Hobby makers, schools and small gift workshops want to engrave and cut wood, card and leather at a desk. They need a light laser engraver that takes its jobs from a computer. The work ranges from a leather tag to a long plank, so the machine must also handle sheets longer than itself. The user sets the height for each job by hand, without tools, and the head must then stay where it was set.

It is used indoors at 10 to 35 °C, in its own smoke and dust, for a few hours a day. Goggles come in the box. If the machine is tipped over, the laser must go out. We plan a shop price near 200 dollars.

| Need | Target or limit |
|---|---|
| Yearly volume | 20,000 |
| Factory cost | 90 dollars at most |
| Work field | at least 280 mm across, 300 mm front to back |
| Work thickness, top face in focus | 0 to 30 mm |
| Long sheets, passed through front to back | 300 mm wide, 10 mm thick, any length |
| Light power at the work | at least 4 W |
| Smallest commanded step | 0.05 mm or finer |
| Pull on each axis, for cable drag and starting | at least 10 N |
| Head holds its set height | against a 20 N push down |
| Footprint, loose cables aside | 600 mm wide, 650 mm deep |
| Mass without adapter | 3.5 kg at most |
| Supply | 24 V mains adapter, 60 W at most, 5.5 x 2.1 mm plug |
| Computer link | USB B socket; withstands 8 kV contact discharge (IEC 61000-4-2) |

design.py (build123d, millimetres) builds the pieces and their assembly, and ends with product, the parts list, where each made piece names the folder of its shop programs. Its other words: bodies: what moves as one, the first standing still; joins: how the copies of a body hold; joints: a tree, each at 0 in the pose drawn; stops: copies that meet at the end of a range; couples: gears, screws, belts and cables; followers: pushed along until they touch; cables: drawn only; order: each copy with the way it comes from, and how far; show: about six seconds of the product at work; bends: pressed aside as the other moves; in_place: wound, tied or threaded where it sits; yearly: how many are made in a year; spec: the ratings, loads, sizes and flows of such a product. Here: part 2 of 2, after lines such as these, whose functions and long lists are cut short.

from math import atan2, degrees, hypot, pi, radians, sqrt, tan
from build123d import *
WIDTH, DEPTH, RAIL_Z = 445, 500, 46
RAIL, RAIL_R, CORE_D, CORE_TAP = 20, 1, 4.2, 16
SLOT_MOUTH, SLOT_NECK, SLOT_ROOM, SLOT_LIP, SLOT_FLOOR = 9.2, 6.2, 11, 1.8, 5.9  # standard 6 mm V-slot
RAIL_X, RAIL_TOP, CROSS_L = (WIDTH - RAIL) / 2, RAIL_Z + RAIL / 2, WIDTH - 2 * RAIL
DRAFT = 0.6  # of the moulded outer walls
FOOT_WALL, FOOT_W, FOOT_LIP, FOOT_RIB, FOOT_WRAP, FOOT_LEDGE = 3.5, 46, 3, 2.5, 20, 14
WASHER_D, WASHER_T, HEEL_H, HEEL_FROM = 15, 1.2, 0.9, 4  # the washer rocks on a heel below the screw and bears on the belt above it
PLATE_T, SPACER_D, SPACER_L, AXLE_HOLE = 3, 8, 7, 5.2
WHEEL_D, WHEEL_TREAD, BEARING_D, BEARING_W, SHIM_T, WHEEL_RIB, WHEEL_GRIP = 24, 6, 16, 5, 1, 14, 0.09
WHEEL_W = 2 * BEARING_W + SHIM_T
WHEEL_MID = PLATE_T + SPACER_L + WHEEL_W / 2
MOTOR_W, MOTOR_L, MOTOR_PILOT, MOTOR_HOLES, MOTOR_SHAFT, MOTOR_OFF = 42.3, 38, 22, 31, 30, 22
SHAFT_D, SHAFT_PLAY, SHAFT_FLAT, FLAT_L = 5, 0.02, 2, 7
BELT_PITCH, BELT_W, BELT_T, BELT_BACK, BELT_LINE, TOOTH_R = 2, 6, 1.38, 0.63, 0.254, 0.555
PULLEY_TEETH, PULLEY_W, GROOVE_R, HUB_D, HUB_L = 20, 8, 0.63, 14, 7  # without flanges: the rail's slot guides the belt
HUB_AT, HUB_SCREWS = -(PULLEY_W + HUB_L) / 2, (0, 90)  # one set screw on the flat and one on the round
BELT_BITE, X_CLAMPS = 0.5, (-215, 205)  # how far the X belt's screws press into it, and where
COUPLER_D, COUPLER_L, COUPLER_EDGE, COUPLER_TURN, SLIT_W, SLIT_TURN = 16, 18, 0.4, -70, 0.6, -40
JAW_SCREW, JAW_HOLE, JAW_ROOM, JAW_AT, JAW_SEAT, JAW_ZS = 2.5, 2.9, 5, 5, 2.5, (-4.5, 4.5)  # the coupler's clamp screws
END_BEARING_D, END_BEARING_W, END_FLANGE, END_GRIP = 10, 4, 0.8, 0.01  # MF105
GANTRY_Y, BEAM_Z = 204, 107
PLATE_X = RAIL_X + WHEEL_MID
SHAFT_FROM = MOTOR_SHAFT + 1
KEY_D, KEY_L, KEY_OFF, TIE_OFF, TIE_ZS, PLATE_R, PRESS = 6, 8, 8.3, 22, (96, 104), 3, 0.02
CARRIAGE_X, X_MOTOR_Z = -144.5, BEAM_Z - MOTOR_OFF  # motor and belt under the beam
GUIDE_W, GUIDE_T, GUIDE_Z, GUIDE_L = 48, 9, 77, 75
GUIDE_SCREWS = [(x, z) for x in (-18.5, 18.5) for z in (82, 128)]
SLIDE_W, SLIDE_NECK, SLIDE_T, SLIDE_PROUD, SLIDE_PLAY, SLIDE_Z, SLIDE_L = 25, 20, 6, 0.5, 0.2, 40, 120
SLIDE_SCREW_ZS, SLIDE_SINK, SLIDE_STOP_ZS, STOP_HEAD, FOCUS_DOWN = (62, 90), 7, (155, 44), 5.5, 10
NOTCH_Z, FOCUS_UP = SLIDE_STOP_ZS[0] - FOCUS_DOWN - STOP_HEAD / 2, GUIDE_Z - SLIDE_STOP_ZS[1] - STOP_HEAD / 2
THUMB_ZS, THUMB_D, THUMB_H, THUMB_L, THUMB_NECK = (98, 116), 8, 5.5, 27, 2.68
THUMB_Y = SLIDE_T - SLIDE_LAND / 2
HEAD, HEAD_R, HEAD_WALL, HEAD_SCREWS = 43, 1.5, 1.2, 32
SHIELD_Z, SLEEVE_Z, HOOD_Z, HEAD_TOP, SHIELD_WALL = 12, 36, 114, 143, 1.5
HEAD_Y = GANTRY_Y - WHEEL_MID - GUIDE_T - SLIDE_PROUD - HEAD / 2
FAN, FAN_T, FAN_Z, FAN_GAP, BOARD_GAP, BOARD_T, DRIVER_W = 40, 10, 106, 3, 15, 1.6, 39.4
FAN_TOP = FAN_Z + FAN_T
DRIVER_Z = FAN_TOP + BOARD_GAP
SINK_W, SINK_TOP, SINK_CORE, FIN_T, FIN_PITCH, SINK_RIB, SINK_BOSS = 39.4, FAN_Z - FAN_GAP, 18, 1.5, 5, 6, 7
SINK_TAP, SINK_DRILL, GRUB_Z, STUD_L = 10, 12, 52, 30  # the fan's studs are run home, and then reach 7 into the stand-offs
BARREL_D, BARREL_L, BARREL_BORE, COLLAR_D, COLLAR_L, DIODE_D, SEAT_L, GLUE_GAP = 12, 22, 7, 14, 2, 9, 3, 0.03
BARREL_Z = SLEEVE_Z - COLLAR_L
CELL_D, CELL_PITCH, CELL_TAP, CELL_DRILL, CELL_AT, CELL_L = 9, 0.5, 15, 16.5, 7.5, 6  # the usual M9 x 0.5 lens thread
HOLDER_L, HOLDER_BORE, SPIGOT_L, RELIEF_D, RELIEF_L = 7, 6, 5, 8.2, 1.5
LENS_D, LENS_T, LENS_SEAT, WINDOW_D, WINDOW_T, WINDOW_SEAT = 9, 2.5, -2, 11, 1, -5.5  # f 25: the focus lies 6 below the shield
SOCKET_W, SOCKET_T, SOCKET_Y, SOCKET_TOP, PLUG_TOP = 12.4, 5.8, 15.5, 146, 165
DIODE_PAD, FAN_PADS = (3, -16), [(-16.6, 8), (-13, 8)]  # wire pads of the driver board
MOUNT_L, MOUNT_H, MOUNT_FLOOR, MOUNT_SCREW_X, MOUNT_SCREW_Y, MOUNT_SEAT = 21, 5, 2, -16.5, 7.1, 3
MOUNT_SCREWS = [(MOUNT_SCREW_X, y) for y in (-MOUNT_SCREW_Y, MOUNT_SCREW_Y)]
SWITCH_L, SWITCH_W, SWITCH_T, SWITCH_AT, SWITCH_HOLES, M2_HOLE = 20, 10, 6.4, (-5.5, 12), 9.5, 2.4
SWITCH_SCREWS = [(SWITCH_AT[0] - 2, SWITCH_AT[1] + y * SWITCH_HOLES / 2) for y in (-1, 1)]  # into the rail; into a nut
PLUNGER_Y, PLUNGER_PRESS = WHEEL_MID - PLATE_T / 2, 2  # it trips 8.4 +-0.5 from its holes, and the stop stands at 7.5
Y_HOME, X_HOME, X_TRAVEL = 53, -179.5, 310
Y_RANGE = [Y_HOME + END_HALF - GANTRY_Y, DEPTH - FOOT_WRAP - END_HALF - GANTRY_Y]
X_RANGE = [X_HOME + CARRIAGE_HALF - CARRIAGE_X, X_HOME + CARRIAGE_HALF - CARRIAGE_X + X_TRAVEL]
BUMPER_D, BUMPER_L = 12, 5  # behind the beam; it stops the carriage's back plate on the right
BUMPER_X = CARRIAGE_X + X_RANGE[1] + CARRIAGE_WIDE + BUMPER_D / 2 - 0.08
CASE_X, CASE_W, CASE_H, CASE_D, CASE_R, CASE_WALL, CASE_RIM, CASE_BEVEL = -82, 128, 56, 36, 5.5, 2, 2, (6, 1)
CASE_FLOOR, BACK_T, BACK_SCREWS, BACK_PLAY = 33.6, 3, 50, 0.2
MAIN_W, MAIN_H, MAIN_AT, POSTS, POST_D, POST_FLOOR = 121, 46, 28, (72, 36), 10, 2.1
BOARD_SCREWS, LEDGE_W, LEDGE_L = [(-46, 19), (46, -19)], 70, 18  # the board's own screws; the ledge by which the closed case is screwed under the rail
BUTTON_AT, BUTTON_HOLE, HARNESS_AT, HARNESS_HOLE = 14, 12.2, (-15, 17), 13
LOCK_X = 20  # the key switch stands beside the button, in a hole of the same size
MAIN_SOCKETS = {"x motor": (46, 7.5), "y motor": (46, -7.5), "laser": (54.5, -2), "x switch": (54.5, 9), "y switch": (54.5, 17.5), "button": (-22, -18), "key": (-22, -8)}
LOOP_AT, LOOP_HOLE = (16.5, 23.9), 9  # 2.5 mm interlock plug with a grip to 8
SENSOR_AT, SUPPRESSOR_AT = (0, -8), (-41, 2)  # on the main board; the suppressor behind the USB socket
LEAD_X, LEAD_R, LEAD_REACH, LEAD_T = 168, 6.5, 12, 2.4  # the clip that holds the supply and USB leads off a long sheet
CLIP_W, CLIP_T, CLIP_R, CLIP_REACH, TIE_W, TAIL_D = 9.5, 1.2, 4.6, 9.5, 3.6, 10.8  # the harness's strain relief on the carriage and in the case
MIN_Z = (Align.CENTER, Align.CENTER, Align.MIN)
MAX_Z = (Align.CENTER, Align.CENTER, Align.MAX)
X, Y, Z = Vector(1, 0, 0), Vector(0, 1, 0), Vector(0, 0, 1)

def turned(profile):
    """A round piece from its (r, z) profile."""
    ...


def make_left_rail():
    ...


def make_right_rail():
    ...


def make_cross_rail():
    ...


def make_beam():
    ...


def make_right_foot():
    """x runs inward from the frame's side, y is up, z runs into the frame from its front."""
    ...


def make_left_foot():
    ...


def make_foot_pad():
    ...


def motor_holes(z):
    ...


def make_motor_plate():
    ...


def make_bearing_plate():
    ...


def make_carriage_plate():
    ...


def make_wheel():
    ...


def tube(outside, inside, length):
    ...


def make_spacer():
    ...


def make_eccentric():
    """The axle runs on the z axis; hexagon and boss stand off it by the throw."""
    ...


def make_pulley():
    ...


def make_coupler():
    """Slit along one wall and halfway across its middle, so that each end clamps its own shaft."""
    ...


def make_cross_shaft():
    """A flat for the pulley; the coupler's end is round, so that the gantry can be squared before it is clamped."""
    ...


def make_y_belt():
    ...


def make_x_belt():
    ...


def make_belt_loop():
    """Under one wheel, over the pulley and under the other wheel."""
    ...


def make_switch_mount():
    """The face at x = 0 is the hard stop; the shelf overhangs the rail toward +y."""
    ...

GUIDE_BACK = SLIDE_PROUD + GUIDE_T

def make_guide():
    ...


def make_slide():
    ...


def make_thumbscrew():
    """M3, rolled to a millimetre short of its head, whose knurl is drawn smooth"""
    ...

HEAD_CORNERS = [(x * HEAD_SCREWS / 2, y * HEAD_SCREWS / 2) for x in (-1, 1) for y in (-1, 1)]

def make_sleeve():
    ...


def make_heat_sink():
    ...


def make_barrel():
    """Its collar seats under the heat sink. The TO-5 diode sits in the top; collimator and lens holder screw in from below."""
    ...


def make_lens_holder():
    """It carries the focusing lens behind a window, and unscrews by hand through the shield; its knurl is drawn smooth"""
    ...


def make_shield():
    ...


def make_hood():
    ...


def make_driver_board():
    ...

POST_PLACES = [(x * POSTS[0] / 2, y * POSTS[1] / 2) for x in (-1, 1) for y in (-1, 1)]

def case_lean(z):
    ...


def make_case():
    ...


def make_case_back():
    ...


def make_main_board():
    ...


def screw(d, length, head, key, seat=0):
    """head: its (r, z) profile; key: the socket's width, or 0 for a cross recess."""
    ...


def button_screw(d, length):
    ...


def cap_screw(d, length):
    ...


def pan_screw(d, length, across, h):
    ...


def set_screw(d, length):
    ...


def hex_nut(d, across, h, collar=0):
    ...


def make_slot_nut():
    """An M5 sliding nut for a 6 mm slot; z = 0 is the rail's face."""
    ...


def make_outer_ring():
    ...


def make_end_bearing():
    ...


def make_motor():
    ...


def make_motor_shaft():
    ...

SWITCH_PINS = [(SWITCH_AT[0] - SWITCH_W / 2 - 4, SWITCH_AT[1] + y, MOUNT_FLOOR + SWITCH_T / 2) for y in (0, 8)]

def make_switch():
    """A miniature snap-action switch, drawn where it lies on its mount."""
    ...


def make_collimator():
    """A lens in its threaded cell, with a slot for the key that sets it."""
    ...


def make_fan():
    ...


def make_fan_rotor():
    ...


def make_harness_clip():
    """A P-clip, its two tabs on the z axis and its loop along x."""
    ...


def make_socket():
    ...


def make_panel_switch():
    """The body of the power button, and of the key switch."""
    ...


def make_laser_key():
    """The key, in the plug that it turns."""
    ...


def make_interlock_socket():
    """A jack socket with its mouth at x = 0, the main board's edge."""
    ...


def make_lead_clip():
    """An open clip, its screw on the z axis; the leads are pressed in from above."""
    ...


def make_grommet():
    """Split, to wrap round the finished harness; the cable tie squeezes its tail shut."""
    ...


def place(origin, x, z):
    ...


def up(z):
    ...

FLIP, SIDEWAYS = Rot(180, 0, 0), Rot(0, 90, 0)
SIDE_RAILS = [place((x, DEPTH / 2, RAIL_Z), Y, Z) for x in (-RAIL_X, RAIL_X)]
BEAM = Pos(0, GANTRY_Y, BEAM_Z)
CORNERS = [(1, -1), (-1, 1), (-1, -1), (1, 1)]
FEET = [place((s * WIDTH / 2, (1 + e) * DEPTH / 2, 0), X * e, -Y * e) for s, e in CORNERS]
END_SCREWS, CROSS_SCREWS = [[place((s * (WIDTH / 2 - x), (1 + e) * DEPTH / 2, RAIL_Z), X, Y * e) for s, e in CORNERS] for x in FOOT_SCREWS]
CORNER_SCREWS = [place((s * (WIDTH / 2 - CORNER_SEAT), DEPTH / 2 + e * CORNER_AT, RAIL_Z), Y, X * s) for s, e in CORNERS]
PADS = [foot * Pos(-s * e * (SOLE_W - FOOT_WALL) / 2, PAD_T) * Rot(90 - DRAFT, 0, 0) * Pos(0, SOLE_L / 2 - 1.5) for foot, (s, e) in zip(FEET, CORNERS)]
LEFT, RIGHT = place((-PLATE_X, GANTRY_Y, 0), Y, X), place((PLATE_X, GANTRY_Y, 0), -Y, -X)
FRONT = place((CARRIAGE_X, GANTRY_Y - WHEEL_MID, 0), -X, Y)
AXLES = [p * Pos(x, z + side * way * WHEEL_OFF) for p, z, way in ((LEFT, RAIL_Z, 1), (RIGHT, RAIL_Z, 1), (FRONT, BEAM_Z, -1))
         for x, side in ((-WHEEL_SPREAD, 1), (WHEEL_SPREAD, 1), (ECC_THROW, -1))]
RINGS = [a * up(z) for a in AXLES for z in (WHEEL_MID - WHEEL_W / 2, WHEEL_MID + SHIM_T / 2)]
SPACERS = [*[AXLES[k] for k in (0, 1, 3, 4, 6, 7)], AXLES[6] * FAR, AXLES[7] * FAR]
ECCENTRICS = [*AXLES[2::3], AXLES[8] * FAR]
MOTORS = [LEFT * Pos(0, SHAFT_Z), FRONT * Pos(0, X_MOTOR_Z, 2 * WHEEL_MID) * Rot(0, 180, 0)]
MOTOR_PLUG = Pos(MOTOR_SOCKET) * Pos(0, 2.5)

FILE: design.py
PULLEYS = [MOTORS[0] * up(WHEEL_MID), MOTORS[1] * up(WHEEL_MID), MOTORS[0] * up(2 * PLATE_X - WHEEL_MID) * FLIP]

HUB_PLACES = [at * Rot(0, 0, angle) * up(HUB_AT) * SIDEWAYS * up(r)
              for at in PULLEYS for angle, r in zip(HUB_SCREWS, (SHAFT_FLAT, (SHAFT_D - SHAFT_PLAY) / 2))]
COUPLER, END_BEARING = MOTORS[0] * up(MOTOR_SHAFT + 0.5) * Rot(0, 0, COUPLER_TURN), MOTORS[0] * up(2 * PLATE_X - PLATE_T)
JAW_PLACES = [COUPLER * place((JAW_AT, -JAW_SEAT, z), X, -Y) for z in JAW_ZS]
MOUNTS = [SIDE_RAILS[0] * Pos(Y_HOME - DEPTH / 2, 0, RAIL / 2), BEAM * Pos(X_HOME, 0, RAIL / 2)]
PLUNGERS = [m * Pos(PLUNGER_PRESS, PLUNGER_Y, MOUNT_FLOOR + SWITCH_T / 2) * SIDEWAYS for m in MOUNTS]
X_CLAMP_PLACES = [BEAM * FLIP * Pos(x, 0, RAIL / 2) for x in X_CLAMPS]
BUMPER = BEAM * place((BUMPER_X, RAIL / 2, 0), X, Y)
HEAD_AT = Pos(CARRIAGE_X, HEAD_Y)
OPTICS = HEAD_AT * up(BARREL_Z)
DRIVER = HEAD_AT * up(DRIVER_Z + BOARD_T) * Rot(0, 180, 0)  # its parts hang in the fan's air
SLIDE_AT = HEAD_AT * Pos(0, HEAD / 2)
THUMBS = [SLIDE_AT * Pos(SLIDE_W / 2 + THUMB_L, THUMB_Y, z) * SIDEWAYS for z in THUMB_ZS]
CLIP = FRONT * Pos(*GUIDE_SCREWS[3], 2 * WHEEL_MID)
CASE = place((CASE_X, 0, RAIL_Z), X, -Y)
CASE_NUTS = [CASE * place((x * BACK_SCREWS / 2, -RAIL / 2, -RAIL / 2), X, -Y) for x in (-1, 1)]
MAIN_BOARD = CASE * up(MAIN_AT) * Rot(0, 180, 0)
BUTTON, LOCK = [CASE * Pos(x, CASE_H / 2 - case_lean(BUTTON_AT), BUTTON_AT) * Rot(DRAFT - 90, 0, 0) for x in (0, LOCK_X)]
LEAD_CLIP = place((LEAD_X, 0, RAIL_Z), X, -Y)
GROMMET = CASE * Pos(case_lean(HARNESS_AT[1]) - CASE_W / 2, *HARNESS_AT) * Rot(0, DRAFT - 90, 0)

if __name__ == "__main__":
    cross_rail, right_foot, left_foot, pad = make_cross_rail(), make_right_foot(), make_left_foot(), make_foot_pad()
    carriage_plate, wheel, spacer, eccentric = make_carriage_plate(), make_wheel(), make_spacer(), make_eccentric()
    pulley, mount, thumbscrew, y_belt, loop = make_pulley(), make_switch_mount(), make_thumbscrew(), make_y_belt(), make_belt_loop()
    motor, motor_shaft, switch, slot_nut = make_motor(), make_motor_shaft(), make_switch(), make_slot_nut()
    outer_ring, inner_ring, washer, big_washer = make_outer_ring(), tube(8.5, 5, BEARING_W), tube(10, 5.3, SHIM_T), tube(WASHER_D, 5.3, WASHER_T)
    m5x8, m5x10, m5x12, m5x30, m5x40 = [button_screw(5, length) for length in (8, 10, 12, 30, 40)]
    m3x6, m3x10 = [button_screw(3, length) for length in (6, 10)]
    jaw_screw, stop_screw, corner_screw = cap_screw(JAW_SCREW, 8), cap_screw(3, 5), cap_screw(5, 25)
    pulley_screw, belt_screw, dowel, lock_nut = set_screw(3, 4), set_screw(5, 5), Cylinder(KEY_D / 2, KEY_L, align=MIN_Z), hex_nut(5, 8, 4.7, 1.5)
    m2x6, m2x12, m2_nut = pan_screw(2, 6, 4, 1.6), pan_screw(2, 12, 4, 1.6), hex_nut(2, 4, 1.6, 0.6)
    m3x16, tapping, short_tapping = pan_screw(3, 16, 5.6, 2.4), pan_screw(2.9, 9.5, 5.5, 2.4), pan_screw(2.9, 6.5, 5.5, 2.4)
    sunk_screw = screw(3, 16, [(3.36, 0)], 2, seat=-1.86)
    plunger, motor_plug = turned([(0, -5), (2, -5), (2, -0.8), (1.2, 0), (0, 0)]), Box(13 + 2 * PRESS, 11, 5)
    short_spacer, stud, stand_off = tube(6, 3.2, FAN_GAP), Cylinder(1.5, STUD_L, align=MAX_Z), hex_nut(3, 5, BOARD_GAP)
    diode = turned([(0, -6), (2, -6), (2, -1.5), (DIODE_D / 2, -1.5), (DIODE_D / 2, 0), (3.3, 0), (3.3, 3.5), (0, 3.5)])
    assembly = Compound(children=[
        SIDE_RAILS[0] * make_left_rail(),  # Left rail-1
        SIDE_RAILS[1] * make_right_rail(),  # Right rail-1
        *[Pos(0, y, RAIL_Z) * cross_rail for y in (RAIL / 2, DEPTH - RAIL / 2)],  # Cross rail
        *[at * corner_screw for at in CORNER_SCREWS],  # Corner screw
        *[at * right_foot for at in FEET[:2]],  # Right foot
        *[at * left_foot for at in FEET[2:]],  # Left foot
        *[at * pad for at in PADS],  # Foot pad
        *[at * up(FOOT_WALL + HEEL_H) * big_washer for at in END_SCREWS],  # Belt washer
        *[at * up(FOOT_WALL + HEEL_H + WASHER_T) * m5x12 for at in END_SCREWS],  # End screw
        *[at * Pos(0, BEAM_Z) * FLIP * m5x12 for at in (LEFT, RIGHT)],  # End screw
        *[at * up(FOOT_WALL) * m5x8 for at in CROSS_SCREWS],  # Slot screw
        *[at * up(FOOT_WALL - 0.08) * m5x8 for at in CASE_NUTS],  # Slot screw
        LEAD_CLIP * up(LEAD_T) * m5x8,  # Slot screw-7
        LEAD_CLIP * make_lead_clip(),  # Lead clip-1
        *[at * slot_nut for at in [*CROSS_SCREWS, *CASE_NUTS, *X_CLAMP_PLACES, BUMPER, LEAD_CLIP]],  # Slot nut
        *[at * y_belt for at in SIDE_RAILS],  # Y belt
        *[place((x, GANTRY_Y, RAIL_Z), Y, Z) * loop for x in (-RAIL_X, RAIL_X)],  # Y belt loop
        BEAM * make_beam(),  # Beam-1
        LEFT * make_motor_plate(),  # Motor plate-1
        RIGHT * make_bearing_plate(),  # Bearing plate-1
        *[at * Pos(x, BEAM_Z) * dowel for at, x in ((LEFT, -KEY_OFF), (RIGHT, KEY_OFF))],  # Beam key
        BEAM * FLIP * make_x_belt(),  # X belt-1
        BEAM * Pos(CARRIAGE_X, 0) * FLIP * loop,  # X belt loop-1
        *[at * up(5 - SLOT_FLOOR + BELT_T - BELT_BITE) * belt_screw for at in X_CLAMP_PLACES],  # Belt screw
        BUMPER * tube(BUMPER_D, AXLE_HOLE, BUMPER_L),  # Bumper-1
        BUMPER * up(BUMPER_L) * m5x10,  # Bumper screw-1
        *[FRONT * up(z) * carriage_plate for z in (0, 2 * WHEEL_MID - PLATE_T)],  # Carriage plate
        *[at * up(WHEEL_MID) * wheel for at in AXLES],  # Wheel
        *[at * outer_ring for at in RINGS],  # Outer ring
        *[at * inner_ring for at in RINGS],  # Inner ring
        *[at * up(WHEEL_MID - SHIM_T / 2) * washer for at in AXLES],  # Washer
        AXLES[8] * up(2 * WHEEL_MID) * washer,  # Washer-10
        *[at * up(PLATE_T) * spacer for at in SPACERS],  # Spacer
        *[at * up(PLATE_T) * eccentric for at in ECCENTRICS],  # Eccentric
        *[at * FLIP * m5x30 for at in AXLES[:6]],  # Y axle
        *[at * FLIP * m5x40 for at in AXLES[6:]],  # X axle
        *[at * up(z) * lock_nut for at, z in zip(AXLES, [WHEEL_MID + WHEEL_W / 2] * 6 + [2 * WHEEL_MID] * 2 + [2 * WHEEL_MID + SHIM_T])],  # Lock nut
        *[at * motor for at in MOTORS],  # Motor
        *[at * motor_shaft for at in MOTORS],  # Motor shaft
        *[at * MOTOR_PLUG * motor_plug for at in MOTORS],  # Motor plug
        *[at * Pos(x, y, PLATE_T) * m3x6 for at in MOTORS for x, y in motor_holes(0)],  # Motor screw
        *[at * pulley for at in PULLEYS],  # Pulley

        *[at * up(4) * pulley_screw for at in HUB_PLACES],  # Pulley screw
        COUPLER * make_coupler(),  # Coupler-1
        *[at * jaw_screw for at in JAW_PLACES],  # Coupler screw
        MOTORS[0] * up(SHAFT_FROM) * make_cross_shaft(),  # Cross shaft-1
        END_BEARING * make_end_bearing(),  # End bearing-1
        END_BEARING * up(-END_FLANGE) * tube(6.5, SHAFT_D, END_BEARING_W),  # End bearing ring-1
        *[at * mount for at in MOUNTS],  # Switch mount
        *[at * Pos(x, y, MOUNT_SEAT) * m2x6 for at in MOUNTS for x, y in MOUNT_SCREWS],  # Mount screw
        *[at * switch for at in MOUNTS],  # Limit switch
        *[at * plunger for at in PLUNGERS],  # Switch plunger
        *[at * Pos(x, y, MOUNT_FLOOR + SWITCH_T) * m2x12 for at in MOUNTS for x, y in SWITCH_SCREWS],  # Switch screw
        *[at * Pos(*SWITCH_SCREWS[1]) * FLIP * m2_nut for at in MOUNTS],  # Switch nut
        SLIDE_AT * make_guide(),  # Guide-1
        *[FRONT * Pos(x, z, PLATE_T) * m3x10 for x, z in GUIDE_SCREWS],  # Guide screw
        *[at * thumbscrew for at in THUMBS],  # Thumbscrew
        SLIDE_AT * make_slide(),  # Slide-1
        *[SLIDE_AT * place((0, SLIDE_T - 0.14, z), X, Y) * sunk_screw for z in SLIDE_SCREW_ZS],  # Slide screw
        *[SLIDE_AT * place((0, SLIDE_T, z), X, Y) * stop_screw for z in SLIDE_STOP_ZS],  # Stop screw
        HEAD_AT * make_sleeve(),  # Sleeve-1
        HEAD_AT * make_heat_sink(),  # Heat sink-1
        OPTICS * make_barrel(),  # Barrel-1
        HEAD_AT * place((0, SHAFT_PLAY - BARREL_D / 2, GRUB_Z), X, -Y) * up(5) * set_screw(3, 5),  # Set screw-1
        OPTICS * up(BARREL_L - SEAT_L) * FLIP * diode,  # Laser diode-1
        OPTICS * up(CELL_AT) * make_collimator(),  # Collimator-1
        OPTICS * make_lens_holder(),  # Lens holder-1

        OPTICS * up(LENS_SEAT) * Cylinder(LENS_D / 2, LENS_T, align=MAX_Z),  # Lens-1
        OPTICS * up(WINDOW_SEAT) * Cylinder(WINDOW_D / 2, WINDOW_T, align=MAX_Z),  # Window-1
        HEAD_AT * make_shield(),  # Shield-1
        *[HEAD_AT * Pos(x, y, SLEEVE_Z - SHIELD_WALL) * FLIP * m3x10 for x, y in HEAD_CORNERS],  # Shield screw
        *[HEAD_AT * Pos(x, y, SINK_TOP) * short_spacer for x, y in HEAD_CORNERS],  # Fan spacer
        HEAD_AT * up(FAN_Z) * make_fan(),  # Fan-1
        HEAD_AT * up(FAN_Z) * make_fan_rotor(),  # Fan rotor-1
        *[HEAD_AT * Pos(x, y, SINK_TOP - SINK_TAP + STUD_L) * stud for x, y in HEAD_CORNERS],  # Fan stud
        *[HEAD_AT * Pos(x, y, FAN_TOP) * stand_off for x, y in HEAD_CORNERS],  # Stand-off
        DRIVER * make_driver_board(),  # Driver board-1
        HEAD_AT * Pos(0, SOCKET_Y, SOCKET_TOP) * make_socket(),  # Head socket-1
        HEAD_AT * Pos(0, SOCKET_Y, SOCKET_TOP - 5) * Box(10 + 2 * PRESS, 4.2, PLUG_TOP - SOCKET_TOP + 5, align=MIN_Z),  # Head plug-1
        HEAD_AT * make_hood(),  # Hood-1
        *[HEAD_AT * Pos(x, y, HEAD_TOP) * m3x16 for x, y in HEAD_CORNERS],  # Hood screw
        CASE * make_case(),  # Case-1
        CASE * make_case_back(),  # Case back-1
        MAIN_BOARD * make_main_board(),  # Main board-1
        MAIN_BOARD * Pos(-MAIN_W / 2, LOOP_AT[0], BOARD_T) * make_interlock_socket(),  # Interlock socket-1
        MAIN_BOARD * Pos(*SENSOR_AT, BOARD_T) * Box(2, 2, 1, align=MIN_Z),  # Tilt sensor-1
        MAIN_BOARD * Pos(*SUPPRESSOR_AT, BOARD_T) * Box(1.6, 2.9, 1.1, align=MIN_Z),  # Suppressor-1
        *[MAIN_BOARD * Pos(x, y, BOARD_T) * short_tapping for x, y in BOARD_SCREWS],  # Board screw
        *[CASE * Pos(x, y, MAIN_AT - BOARD_T - POST_FLOOR) * FLIP * tapping for x, y in POST_PLACES],  # Case screw
        BUTTON * make_panel_switch(),  # Power button-1
        LOCK * make_panel_switch(),  # Key switch-1
        LOCK * make_laser_key(),  # Laser key-1
        BUTTON * turned([(0, -2), (4.2, -2), (4.2, 3), (3.7, 3.5), (0, 3.5)]),  # Button cap-1
        *[at * up(-CASE_WALL - 2) * hex_nut(12, 14, 2) for at in (BUTTON, LOCK)],  # Button nut
        GROMMET * make_grommet(),  # Grommet-1
        GROMMET * up(-CASE_WALL - 1.5 - TIE_W) * tube(TAIL_D + 2, TAIL_D - 0.4, TIE_W),  # Cable tie-1
        CLIP * make_harness_clip(),  # Harness clip-1
        CLIP * up(-PLATE_T) * FLIP * m3x10,  # Clip screw-1
        CLIP * up(2 * CLIP_T) * hex_nut(3, 5.5, 2.4, 1.6),  # Clip nut-1
    ])


# ---------------------------------------------------------------- the product
def copies(name, *numbers):
    return [f"{name}-{k}" for k in numbers]


def every(name, count):
    return copies(name, *range(1, count + 1))


def point(at, *offset):
    return list((at * Pos(*offset or (0, 0, 0))).position)


def axis(at):
    return at.z_axis.direction


def put(names, way=None, travel=45):
    step = {"put": [names] if isinstance(names, str) else names}
    return step | {"from": list(way), "travel": travel} if way is not None else step


def group(name, *steps):
    return {"group": name, "steps": list(steps)}


def made(material, finish, *names, **more):
    return {name: {"folder": name.lower().replace(" ", "_"), "material": material, "finish": finish, **more} for name in names}


def bought(what, *names, **more):
    return {name: {"bought": what, **more} for name in names}


def thread(d, pitch, start, end, male=False):
    return {"male": male, "d": d, "pitch": pitch, "from": list(start), "to": list(end)}


def bearing(k):
    return [f"Outer ring-{k}", f"Inner ring-{k}"]


def wheel_steps(k, stand_off):
    """Wheel k gets its bearings, and goes on its axle after the spacer."""
    way = axis(AXLES[k - 1])
    return [put(stand_off, way),
            group(f"wheel {k}", put(f"Wheel-{k}"), put(bearing(2 * k - 1), -way), put(f"Washer-{k}", way), put(bearing(2 * k), way)),
            put(f"@wheel {k}", way)]


def end_plate_steps(side):
    first, way = 3 * side + 1, axis(AXLES[3 * side])
    stand_offs = [*copies("Spacer", 2 * side + 1, 2 * side + 2), f"Eccentric-{side + 1}"]
    return [put(copies("Y axle", first, first + 1, first + 2), -way),
            *[step for k, stand_off in enumerate(stand_offs, first) for step in wheel_steps(k, stand_off)],
            put(copies("Lock nut", first, first + 1, first + 2), way)]


def pulley_steps(k, way):
    return [put(f"Pulley-{k}", way), *[put(f"Pulley screw-{j}", axis(HUB_PLACES[j - 1]), 10) for j in (2 * k - 1, 2 * k)]]


def motor_steps(k):
    way = axis(MOTORS[k - 1])
    return [put([f"Motor-{k}", f"Motor shaft-{k}"], -way), put(copies("Motor screw", *range(4 * k - 3, 4 * k + 1)), way),
            *pulley_steps(k, way), put(f"Motor plug-{k}", Z, 10)]


def switch_steps(k):
    return [put(f"Switch mount-{k}", Z), put(copies("Mount screw", 2 * k - 1, 2 * k), Z), put([f"Limit switch-{k}", f"Switch plunger-{k}"], Z),
            put(copies("Switch screw", 2 * k - 1, 2 * k), Z), put(f"Switch nut-{k}", -Z, 10)]


def corner_steps(k):
    foot, way = ["Right foot-1", "Right foot-2", "Left foot-1", "Left foot-2"][k - 1], Y * CORNERS[k - 1][1]
    return [put(f"Corner screw-{k}", axis(CORNER_SCREWS[k - 1])),
            group(f"foot {k}", put(foot), put(f"Foot pad-{k}", -Z)), put(f"@foot {k}", way), put(f"Slot screw-{k}", way)]


def threaded(*names):
    return {"put": list(names), "in_place": "threaded"}


def joint(name, kind, base, at, way, **more):
    return {"name": name, "type": kind, "on": base, "moves": name, "at": point(at), "axis": list(way), **more}


def on(body, *points):
    return [(body, Vector(p)) for p in points]


def cable(d, finish, *through):
    at = [p for _, p in through]
    ways = [(b - a).normalized() for a, b in zip([at[0], *at[:-1]], [*at[1:], at[-1]])]
    return {"d": d, "finish": finish, "through": [[body, list(p), list(way)] for (body, p), way in zip(through, ways)]}


def lead(socket, *through, d=3, pin=0):
    """From a socket of the main board, through the grommet and on."""
    x, y = MAIN_SOCKETS[socket]
    start = on("frame", point(MAIN_BOARD, x, y + pin, 8), point(GROMMET, 0, 0, -8), point(GROMMET, 0, 0, 2))
    return cable(d, "black rubber", *start, *through)


def go(x, y, fan_turns, seconds):
    return {"move": {"x shaft": x * TURN_PER_MM, "y shaft": y * TURN_PER_MM, "fan": 360 * fan_turns}, "seconds": seconds}


RED, BLACK, ALUMINIUM, SHEET = "#9c1c2c plastic", "#161618 anodised", "aluminium 6063-T6", "aluminium 5052-H32"
MOTOR = "stepper motor NEMA 17 x 38, shaft 5 x 30 with flat, 1.8 degrees, 1.2 A, 0.3 Nm"
TURN_PER_MM = 360 / (PULLEY_TEETH * BELT_PITCH)
LOOSE = {"thumbscrew 1": 360, "thumbscrew 2": 360}
TRUNK = [(-160, -22, 22), (-190, -18, 15), (-232, -10, 11), (-258, -4, 7), (-319, 16, 6), (-392, 53, 6), (-412, 68, 8), (-398, 76, 10), (-326, 55, 20),
         (-256, 31, 32), (-241, 38, 46), (-248, 58, 52)]
BIGHT = [(-293, 114, 62), (-339, 162, 70), (-340, 189, 76), (-301, 198, 82)]
RISER = [(-281, 212, 105), (-254, 218, 130), (-215, 216, 142)]
OVER = [(-190, 221, 141), *[point(CLIP, x, CLIP_REACH, CLIP_R) for x in (CLIP_W, -CLIP_W)]]
SLACK = [(-137, 226, 135), (-129, 238, 124), (-137, 253, 123), (-150, 254, 135), (-153, 235, 148), (-150, 215, 157)]  # a loop behind the carriage lets the head rise
TO_GANTRY = on("frame", *TRUNK) + on("gantry", *BIGHT)
BRAID = cable(9, "black fabric", *on("frame", point(GROMMET, 0, 0, -8), point(GROMMET, 0, 0, 2)), *TO_GANTRY)
SHRINK_AT = (4, 16)  # shrink sleeves close the braid where leads branch off
TO_CARRIAGE = TO_GANTRY + on("gantry", *RISER) + on("carriage", *OVER)
TO_HEAD = on("carriage", *SLACK) + on("head", (-145, 186, 169), point(HEAD_AT, 0, SOCKET_Y, PLUG_TOP))
DIODE_LEAD = [(1.3, 0, BARREL_Z + BARREL_L - SEAT_L + 6), (2, 0, SINK_TOP - 3), (6, -2, SINK_TOP + 1.5), (19.5, -12, SINK_TOP + 1.5),
              (19.55, -19.55, FAN_Z - 1), (19.55, -19.55, FAN_TOP + 1), (12, -19, FAN_TOP + 6), (*DIODE_PAD, DRIVER_Z)]

product = {
    "name": "Diode laser engraver",
    "yearly": 20000,
    "pieces": {
        **made(ALUMINIUM, BLACK, "Left rail", "Right rail", "Cross rail", "Beam", "Slide", "Sleeve", "Heat sink"),
        **made("sintered steel", "blackened steel", "Pulley"),
        **made(SHEET, "#a01a2e anodised", "Motor plate", "Bearing plate", "Carriage plate"),
        **made("ABS", RED, "Right foot", "Left foot", "Switch mount"),
        **made("ABS V0", "#222224 plastic", "Case", "Case back"),
        **made("PC", "#8c1418 translucent plastic", "Shield"),
        **made("PC V0", "#1c1418 translucent plastic", "Hood"),
        **made("acetal (POM)", "black plastic", "Wheel"),
        **made("rubber EPDM", "black rubber", "Foot pad"),
        **made("aluminium 6061-T6", "aluminium", "Spacer", "Coupler"),
        **made("cold-heading steel C10C", "nickel", "Eccentric"),
        **made("stainless steel 304", "stainless steel", "Cross shaft"),
        **made("stainless steel 304", "stainless steel", "Thumbscrew", threads=[thread(3, 0.5, (0, 0, -1), (0, 0, -THUMB_L), True)]),
        **made(ALUMINIUM, BLACK, "Guide", threads=[thread(3, 0.5, (SLIDE_W / 2, THUMB_Y, z), (GUIDE_W / 2, THUMB_Y, z)) for z in THUMB_ZS]
               + [thread(3, 0.5, (x, SLIDE_PROUD, z), (x, GUIDE_BACK, z)) for x, z in GUIDE_SCREWS]),
        **made("brass C360", "brass", "Barrel", threads=[thread(CELL_D, CELL_PITCH, (0, 0, 0), (0, 0, CELL_TAP))]),
        **made("brass C360", "brass", "Lens holder", threads=[thread(CELL_D, CELL_PITCH, (0, 0, RELIEF_L), (0, 0, SPIGOT_L), True)]),
        **made("FR4", "green plastic", "Main board", "Driver board"),
        **bought("ISO7380 M5x12", "End screw", finish="steel"), **bought("ISO7380 M5x8", "Slot screw", finish="steel"),
        **bought("ISO7380 M5x30", "Y axle", finish="zinc steel"), **bought("ISO7380 M5x40", "X axle", finish="blackened steel"),
        **bought("ISO4762 M3x5", "Stop screw"), **bought("ISO7380 M3x6", "Motor screw"), **bought("ISO7380 M3x10", "Guide screw", "Shield screw", "Clip screw"),
        **bought("ISO4026 M5x5", "Belt screw"), **bought("ISO10642 M3x16", "Slide screw"),
        **bought("ISO4762 M5x25", "Corner screw"), **bought("ISO4762 M2.5x8", "Coupler screw"), **bought("ISO7380 M5x10", "Bumper screw"),
        **bought("ISO7045 M2x6", "Mount screw"), **bought("ISO7045 M2x12", "Switch screw", finish="blackened steel"), **bought("ISO10511 M2", "Switch nut"),
        **bought("ISO7045 M3x16", "Hood screw"), **bought("ROD M3x30", "Fan stud"),
        **bought("TAPPING 2.9x9.5", "Case screw"), **bought("TAPPING 2.9x6.5", "Board screw"),
        **bought("ISO4026 M3x4", "Pulley screw"), **bought("ISO4026 M3x5", "Set screw"), **bought("ISO2338 6x8", "Beam key"),
        **bought("ISO7040 M5", "Lock nut"), **bought("ISO10511 M3", "Clip nut"),
        **bought("ISO7089 M5", "Washer"), **bought("BEARING 625", "Outer ring", "Inner ring"),
        **bought("large washer 5.3 x 15 x 1.2", "Belt washer", material="steel", finish="zinc steel"),
        **bought("sliding T-nut M5 for a 6 mm slot", "Slot nut", material="steel", finish="zinc steel", threads=[thread(5, 0.8, (0, 0, -0.6), (0, 0, -4.3))]),
        **bought("flanged ball bearing MF105ZZ", "End bearing", "End bearing ring", material="steel", finish="steel"),
        **bought("open timing belt GT2 x 6, 620 long", "Y belt", "Y belt loop", material="rubber CR", finish="black rubber"),
        **bought("open timing belt GT2 x 6, 515 long", "X belt", "X belt loop", material="rubber CR", finish="black rubber"),
        **bought(MOTOR, "Motor", material="steel", finish="black paint", grams=250, threads=[thread(3, 0.5, (x, y, 0), (x, y, -4.5)) for x, y in motor_holes(0)]),
        **bought(MOTOR, "Motor shaft", material="steel", finish="steel"),
        **bought("crimp plug PH, 6 ways", "Motor plug", material="PA6", finish="white plastic"),
        **bought("micro switch 20 x 10 x 6.4, normally open, 5 A", "Limit switch", material="PA6", finish="black plastic"),
        **bought("micro switch 20 x 10 x 6.4, normally open, 5 A", "Switch plunger", material="PA6", finish="#d0404c plastic"),
        **bought("laser diode TO-5, 450 nm, 5 W, 4.5 V 3 A", "Laser diode", material="brass", finish="brass"),
        **bought("aspheric collimating lens f 6 in a slotted cell M9 x 0.5, 6 long", "Collimator", material="glass", finish="clear",
                 threads=[thread(CELL_D, CELL_PITCH, (0, 0, 0), (0, 0, CELL_L), True)]),
        **bought("focusing lens 9 x 2.5, f 25", "Lens", material="glass", finish="clear"),
        **bought("protective window 11 x 1, coated for 450 nm", "Window", material="glass", finish="clear"),
        **bought("fan 40 x 40 x 10, 24 V 2 W", "Fan", "Fan rotor", material="PBT-GF30", finish="black plastic"),
        **bought("nylon spacer 3.2 x 6 x 3", "Fan spacer", material="PA6", finish="black plastic"),
        **bought("hexagon stand-off M3 x 15, tapped through", "Stand-off", material="brass", finish="brass", threads=[thread(3, 0.5, (0, 0, 0), (0, 0, BOARD_GAP))]),
        **bought("nylon spacer 5.2 x 12 x 5", "Bumper", material="PA6", finish="black plastic"),
        **bought("raised pin socket 2.5 mm, 4 ways, 13.4 high, 3 A", "Head socket", material="PA6", finish="#f0a030 plastic"),
        **bought("crimp plug 2.5 mm, 4 ways, with boot", "Head plug", material="PA6", finish="black plastic"),
        **bought("latching push switch 12 mm, 36 V 3 A", "Power button", material="stainless steel 304", finish="stainless steel", grams=8,
                 threads=[thread(12, 0.75, (0, 0, 0), (0, 0, -10), True)]),
        **bought("latching push switch 12 mm, 36 V 3 A", "Button cap", material="stainless steel 304", finish="stainless steel", grams=1),
        **bought("key switch 12 mm, key out only when off", "Key switch", material="brass", finish="nickel",
                 threads=[thread(12, 0.75, (0, 0, 0), (0, 0, -10), True)]),

        **bought("key switch 12 mm, key out only when off", "Laser key", material="brass", finish="nickel"),
        **bought("jack socket 2.5 mm, 2 contacts, for a board's edge", "Interlock socket", material="PA6", finish="black plastic"),
        **bought("three-axis acceleration sensor 2 x 2 x 1, with position output", "Tilt sensor", material="FR4", finish="black plastic"),
        **bought("USB suppressor array SOT-23-6, for 8 kV contact discharge", "Suppressor", material="FR4", finish="black plastic"),
        **bought("open screw-on clip for two 5 mm leads", "Lead clip", material="PA6", finish="black plastic"),
        **bought("panel nut M12 x 0.75", "Button nut", material="brass", finish="nickel", threads=[thread(12, 0.75, (0, 0, 0), (0, 0, 2))]),
        **bought("split sleeved grommet for a 13 mm hole in a 2 mm wall", "Grommet", material="rubber EPDM", finish="black rubber"),
        **bought("cable tie 3.6 x 100", "Cable tie", material="PA6", finish="black plastic"),  # drawn without its head
        **bought("P-clip for 7 mm cable", "Harness clip", material="PA6", finish="black plastic"),
    },
    "bodies": {
        "frame": ["Left rail-1"],
        "gantry": ["Beam-1", "Motor plate-1", "Bearing plate-1", "X belt-1", "Motor-1", "Motor plug-1", "End bearing-1", "Switch mount-2", "Limit switch-2",
                   *copies("End screw", 5, 6), *copies("Slot nut", 7, 8, 9), *copies("Mount screw", 3, 4), *copies("Switch screw", 3, 4), "Switch nut-2",
                   *every("Beam key", 2), *every("Belt screw", 2), "Bumper-1", "Bumper screw-1",
                   *every("Y belt loop", 2), *every("Motor screw", 4), *every("Y axle", 6), *every("Lock nut", 6), *every("Washer", 6),
                   *every("Inner ring", 12), *every("Spacer", 4), *every("Eccentric", 2)],
        "carriage": [*every("Carriage plate", 2), "Guide-1", "Motor-2", "Motor plug-2", "X belt loop-1", *every("Guide screw", 4), *every("X axle", 3),
                     *copies("Motor screw", 5, 6, 7, 8), *copies("Lock nut", 7, 8, 9), *copies("Washer", 7, 8, 9, 10),
                     *copies("Inner ring", *range(13, 19)), *copies("Spacer", 5, 6, 7, 8), *copies("Eccentric", 3, 4), "Harness clip-1", "Clip screw-1", "Clip nut-1"],
        "head": ["Slide-1", *every("Stop screw", 2), "Sleeve-1", "Heat sink-1", "Barrel-1", "Set screw-1", "Laser diode-1", "Collimator-1", "Shield-1", "Fan-1",
                 "Lens holder-1", "Lens-1", "Window-1", "Driver board-1", "Head socket-1", "Head plug-1", "Hood-1", *every("Slide screw", 2), *every("Shield screw", 4),
                 *every("Fan spacer", 4), *every("Fan stud", 4), *every("Stand-off", 4), *every("Hood screw", 4)],
        "y shaft": ["Motor shaft-1", "Coupler-1", "Cross shaft-1", "End bearing ring-1", *copies("Pulley", 1, 3), *copies("Pulley screw", 1, 2, 5, 6),
                    *every("Coupler screw", 2)],
        "x shaft": ["Motor shaft-2", "Pulley-2", *copies("Pulley screw", 3, 4)],
        **{f"wheel {k}": [f"Wheel-{k}", *copies("Outer ring", 2 * k - 1, 2 * k)] for k in range(1, 10)},
        **{f"thumbscrew {k}": [f"Thumbscrew-{k}"] for k in (1, 2)},
        **{f"plunger {k}": [f"Switch plunger-{k}"] for k in (1, 2)},
        "fan": ["Fan rotor-1"],
        "button": ["Button cap-1"],
        "laser key": ["Laser key-1"],
    },
    # The collimator, once set on the beam, the set screws and the screws of motors, beam, belts, guide and slide get thread-locking compound, which has no join here
    "joins": [
        *[[f"Outer ring-{k}", f"Wheel-{(k + 1) // 2}", "press"] for k in range(1, 19)],
        *[[f"Foot pad-{k}", foot, "glue"] for k, foot in enumerate(every("Right foot", 2) + every("Left foot", 2), 1)],
        *[[f"Motor plug-{k}", f"Motor-{k}", "press"] for k in (1, 2)],  # plugs hold by their contacts and detents, and pull out by hand
        ["Head plug-1", "Head socket-1", "press"],  # likewise
        ["End bearing-1", "Bearing plate-1", "press"], ["End bearing ring-1", "Cross shaft-1", "glue"],
        ["Beam key-1", "Motor plate-1", "press"], ["Beam key-2", "Bearing plate-1", "press"],
        ["Laser diode-1", "Barrel-1", "glue"],  # with heat-conducting epoxy; the barrel sits in thermal paste
        ["Lens-1", "Lens holder-1", "glue"], ["Window-1", "Lens holder-1", "glue"],
        ["Coupler-1", "Motor shaft-1", "clamp"], ["Coupler-1", "Cross shaft-1", "clamp"],
        ["Head socket-1", "Driver board-1", "solder"], ["Cable tie-1", "Grommet-1", "tie"],
        *[[name, "Main board-1", "solder"] for name in ("Interlock socket-1", "Tilt sensor-1", "Suppressor-1")],
    ],
    "joints": [
        joint("gantry", "slide", "frame", BEAM, Y, range=Y_RANGE),
        joint("carriage", "slide", "gantry", BEAM * Pos(CARRIAGE_X, 0), X, range=X_RANGE),
        joint("head", "slide", "carriage", SLIDE_AT * Pos(0, THUMB_Y, BEAM_Z), Z, range=[-FOCUS_DOWN, FOCUS_UP], after=LOOSE,
              holds_by=["Thumbscrew-1", "Slide-1"]),  # both thumbscrews hold it
        joint("y shaft", "hinge", "gantry", PULLEYS[0], X, range=[mm * TURN_PER_MM for mm in Y_RANGE]),
        joint("x shaft", "hinge", "carriage", PULLEYS[1], Y, range=[mm * TURN_PER_MM for mm in X_RANGE]),
        *[joint(f"wheel {k}", "hinge", "gantry" if k < 7 else "carriage", at * up(WHEEL_MID), X if k < 7 else Y) for k, at in enumerate(AXLES, 1)],
        *[joint(f"thumbscrew {k}", "screw", "carriage", at, X, pitch=0.5, range=[0, 24 * 360], comes_out=True) for k, at in enumerate(THUMBS, 1)],
        *[joint(f"plunger {k}", "slide", base, PLUNGERS[k - 1], axis(PLUNGERS[k - 1]), range=[-PLUNGER_PRESS, 0]) for k, base in ((1, "frame"), (2, "gantry"))],
        joint("fan", "hinge", "head", HEAD_AT * up(FAN_Z + FAN_T / 2), Z),
        joint("button", "slide", "frame", BUTTON, axis(BUTTON), range=[-2, 0]),
        joint("laser key", "hinge", "frame", LOCK, axis(LOCK), range=[-90, 0]),
    ],
    "stops": [
        {"joint": "gantry", "at": Y_RANGE[0], "between": ["Motor plate-1", "Switch mount-1"]},
        {"joint": "gantry", "at": Y_RANGE[1], "between": ["Motor plate-1", "Right foot-2"]},
        {"joint": "carriage", "at": X_RANGE[0], "between": ["Carriage plate-2", "Switch mount-2"]},
        {"joint": "carriage", "at": X_RANGE[1], "between": ["Carriage plate-2", "Bumper-1"]},
        {"joint": "head", "at": -FOCUS_DOWN, "between": ["Stop screw-1", "Guide-1"]},
        {"joint": "head", "at": FOCUS_UP, "between": ["Stop screw-2", "Guide-1"]},
    ],

    "couples": [
        {"follows": "gantry", "drive": "y shaft", "ratio": 1 / TURN_PER_MM, "between": ["Y belt loop-1", "Pulley-1"]},
        {"follows": "carriage", "drive": "x shaft", "ratio": 1 / TURN_PER_MM, "between": ["X belt loop-1", "Pulley-2"]},
        # The wheels only idle; the eccentrics, set with a spanner and locked by the axle nuts, press them on and have no joint here
        *[{"follows": f"wheel {k}", "drive": "gantry" if k < 7 else "carriage", "friction": True,
           "between": [f"Wheel-{k}", ["Left rail-1", "Right rail-1", "Beam-1"][(k - 1) // 3]]} for k in range(1, 10)],
    ],
    # A belt and its loop are one belt, which runs through the loop and bends round the pulley
    "bends": [["Y belt loop-1", "Pulley-1"], ["Y belt loop-2", "Pulley-3"], ["X belt loop-1", "Pulley-2"]],
    "followers": [
        {"joint": "plunger 1", "between": ["Switch plunger-1", "Motor plate-1"], "toward": 1},
        {"joint": "plunger 2", "between": ["Switch plunger-2", "Carriage plate-2"], "toward": 1},
    ],
    "order": [
        put("Left rail-1"),
        group("gantry",
              put("Beam-1"),
              group("carriage",
                    put("Carriage plate-1"), put(every("X axle", 3), -Y), put("Guide-1", -Y), put(every("Guide screw", 4), Y),
                    *wheel_steps(7, "Spacer-5"), *wheel_steps(8, "Spacer-6"), *wheel_steps(9, "Eccentric-3"),
                    put(["Spacer-7", "Spacer-8", "Eccentric-4"], Y),
                    group("x drive", put("Carriage plate-2"), *motor_steps(2), put("Clip screw-1", -Y), put("Harness clip-1", Y), put("Clip nut-1", Y)),
                    put("@x drive", Y),
                    put("Washer-10", Y), put(copies("Lock nut", 7, 8, 9), Y)),
              put("@carriage", -X, 130), put("Slot nut-7", -X), put("Slot nut-8", X), *switch_steps(2),
              put("Slot nut-9", X), put("Bumper-1", Y), put("Bumper screw-1", Y),
              group("coupler", put("Coupler-1"), put(every("Coupler screw", 2), axis(JAW_PLACES[0]), 15)),
              group("left end", put("Motor plate-1"), *motor_steps(1), put("@coupler", X), *end_plate_steps(0)),
              put("@left end", -X), put("End screw-5", -X), put("Beam key-1", -X),
              put("Cross shaft-1", X, 100), *pulley_steps(3, X),
              group("right end", put("Bearing plate-1"), put(["End bearing-1", "End bearing ring-1"], -X), *end_plate_steps(1)),
              put("@right end", X), put("End screw-6", X), put("Beam key-2", X),
              threaded("X belt-1", "X belt loop-1"), put(every("Belt screw", 2), -Z, 8)),
        put("@gantry", -Y, 280), put("Right rail-1", Y, 360), *switch_steps(1),
        group("front rail", put("Cross rail-1"), put("Slot nut-6", -X, 170), put("Slot nut-5", -X, 120), put("Slot nut-3", -X), put("Slot nut-10", X), put("Slot nut-1", X)),
        group("rear rail", put("Cross rail-2"), put("Slot nut-2", -X), put("Slot nut-4", X)),
        put("@front rail", -Y), put("@rear rail", Y), *[step for k in (1, 2, 3, 4) for step in corner_steps(k)],
        threaded("Y belt-1", "Y belt loop-1"), threaded("Y belt-2", "Y belt loop-2"),
        *[put(f"{name}-{k}", Y * end) for k, (_, end) in enumerate(CORNERS, 1) for name in ("Belt washer", "End screw")],
        group("controller", put("Case-1"),
              group("board", put("Main board-1"), put(["Interlock socket-1", "Tilt sensor-1", "Suppressor-1"], Y)), put("@board", Y),
              put(every("Board screw", 2), Y),
              put(["Power button-1", "Button cap-1"], axis(BUTTON)), put("Button nut-1", -axis(BUTTON), 20),
              put(["Key switch-1", "Laser key-1"], axis(LOCK)), put("Button nut-2", -axis(LOCK), 20),
              group("harness", put("Grommet-1"), {"put": ["Cable tie-1"], "in_place": "tied"}), put("@harness", Y),
              put("Case back-1", Y), put(every("Case screw", 4), Y, 60)),
        put("@controller", -Y), put(copies("Slot screw", 5, 6), -Z, 15),
        put("Lead clip-1", -Y), put("Slot screw-7", -Y),
        group("head",
              put("Heat sink-1"),
              group("barrel", put("Barrel-1"), put("Laser diode-1", Z), put("Collimator-1", -Z)), put("@barrel", -Z), put("Set screw-1", -Y),
              put("Sleeve-1", Z, 80), put("Slide-1", Y), put(every("Slide screw", 2), Y), put("Stop screw-1", Y),
              put("Shield-1", -Z), put(every("Shield screw", 4), -Z),
              group("lens", put("Lens holder-1"), put("Lens-1", -Z), put("Window-1", -Z)), put("@lens", -Z),
              put(every("Fan stud", 4), Z), put(every("Fan spacer", 4), Z), put(["Fan-1", "Fan rotor-1"], Z), put(every("Stand-off", 4), Z),
              group("driver", put("Driver board-1"), put("Head socket-1", Z)), put("@driver", Z), put("Hood-1", Z), put(every("Hood screw", 4), Z, 60)),
        put("@head", Z, 160), put("Stop screw-2", Y), put(every("Thumbscrew", 2), X), put("Head plug-1", Z),
    ],
    # The harness lies loose between grommet and clip, and each point is given to the nearest body. Its branch from
    # the gantry to the clip is cut 500 long for the carriage's travel; that slack is not drawn
    "cables": [
        BRAID, *[{"d": 10.5, "finish": "black rubber", "through": BRAID["through"][k:k + 2]} for k in SHRINK_AT],
        cable(7, "black fabric", *on("gantry", BIGHT[-1], *RISER), *on("carriage", *OVER), *TO_HEAD),
        lead("laser", *TO_CARRIAGE, *TO_HEAD),
        lead("x motor", *TO_CARRIAGE, *on("carriage", (-145, 246, 132), point(MOTORS[1] * MOTOR_PLUG, 0, 5.5, 0))),
        lead("y motor", *TO_GANTRY, *on("gantry", (-280, 201, 100), (-268, 203, 109), point(MOTORS[0] * MOTOR_PLUG, 0, 5.5, 0))),
        *[lead("x switch", *TO_GANTRY, *on("gantry", (-270, 200, 106), (-236, 208, 122), point(MOUNTS[1], *end)), d=1.4, pin=pin)
          for end, pin in zip(SWITCH_PINS, (-1.25, 1.25))],
        *[lead("y switch", *on("frame", *TRUNK[:3], (-238, -4, 12), (-234, 14, 36), (-232, 28, 58), point(MOUNTS[0], *end)), d=1.4, pin=pin)
          for end, pin in zip(SWITCH_PINS, (-1.25, 1.25))],
        *[cable(1.6, "red rubber", *on("frame", point(MAIN_BOARD, MAIN_SOCKETS[name][0] + x / 2, MAIN_SOCKETS[name][1], 8), point(at, -x, 0, -19)))
          for name, at in (("button", BUTTON), ("key", LOCK)) for x in (-2.5, 2.5)],
        *[cable(1.2, colour, *on("head", *[point(HEAD_AT, side * x, y, z) for x, y, z in DIODE_LEAD])) for side, colour in ((-1, "red rubber"), (1, "black rubber"))],
        *[cable(1, colour, *on("head", point(HEAD_AT, 19.5, -x - 10, FAN_TOP), point(DRIVER, x, y, BOARD_T))) for (x, y), colour in zip(FAN_PADS, ("red rubber", "black rubber"))],
    ],
    "spec": {
        "volts": 24, "watts": 48,  # of the mains adapter
        "mates": [["Motor plate-1", "NEMA 17"], ["Carriage plate-2", "NEMA 17"]],
        "work": [{"drive": "y shaft", "by": "motor", "out": "gantry", "travel": Y_RANGE[1] - Y_RANGE[0], "newtons": 10, "rated": 300},
                 {"drive": "x shaft", "by": "motor", "out": "carriage", "travel": X_TRAVEL, "newtons": 10, "rated": 300}],
        "loads": [{"on": "Sleeve-1", "newtons": 20, "way": [0, 0, -1]}],
    },
    "show": [
        go(X_RANGE[0], Y_RANGE[0], 0, 0.9),
        {"light": True, "seconds": 0.3},
        go(280, Y_RANGE[0], 4, 1.2), go(280, 200, 8, 1.2), go(0, 200, 12, 1.2), go(0, 0, 16, 1.2),
    ],
}
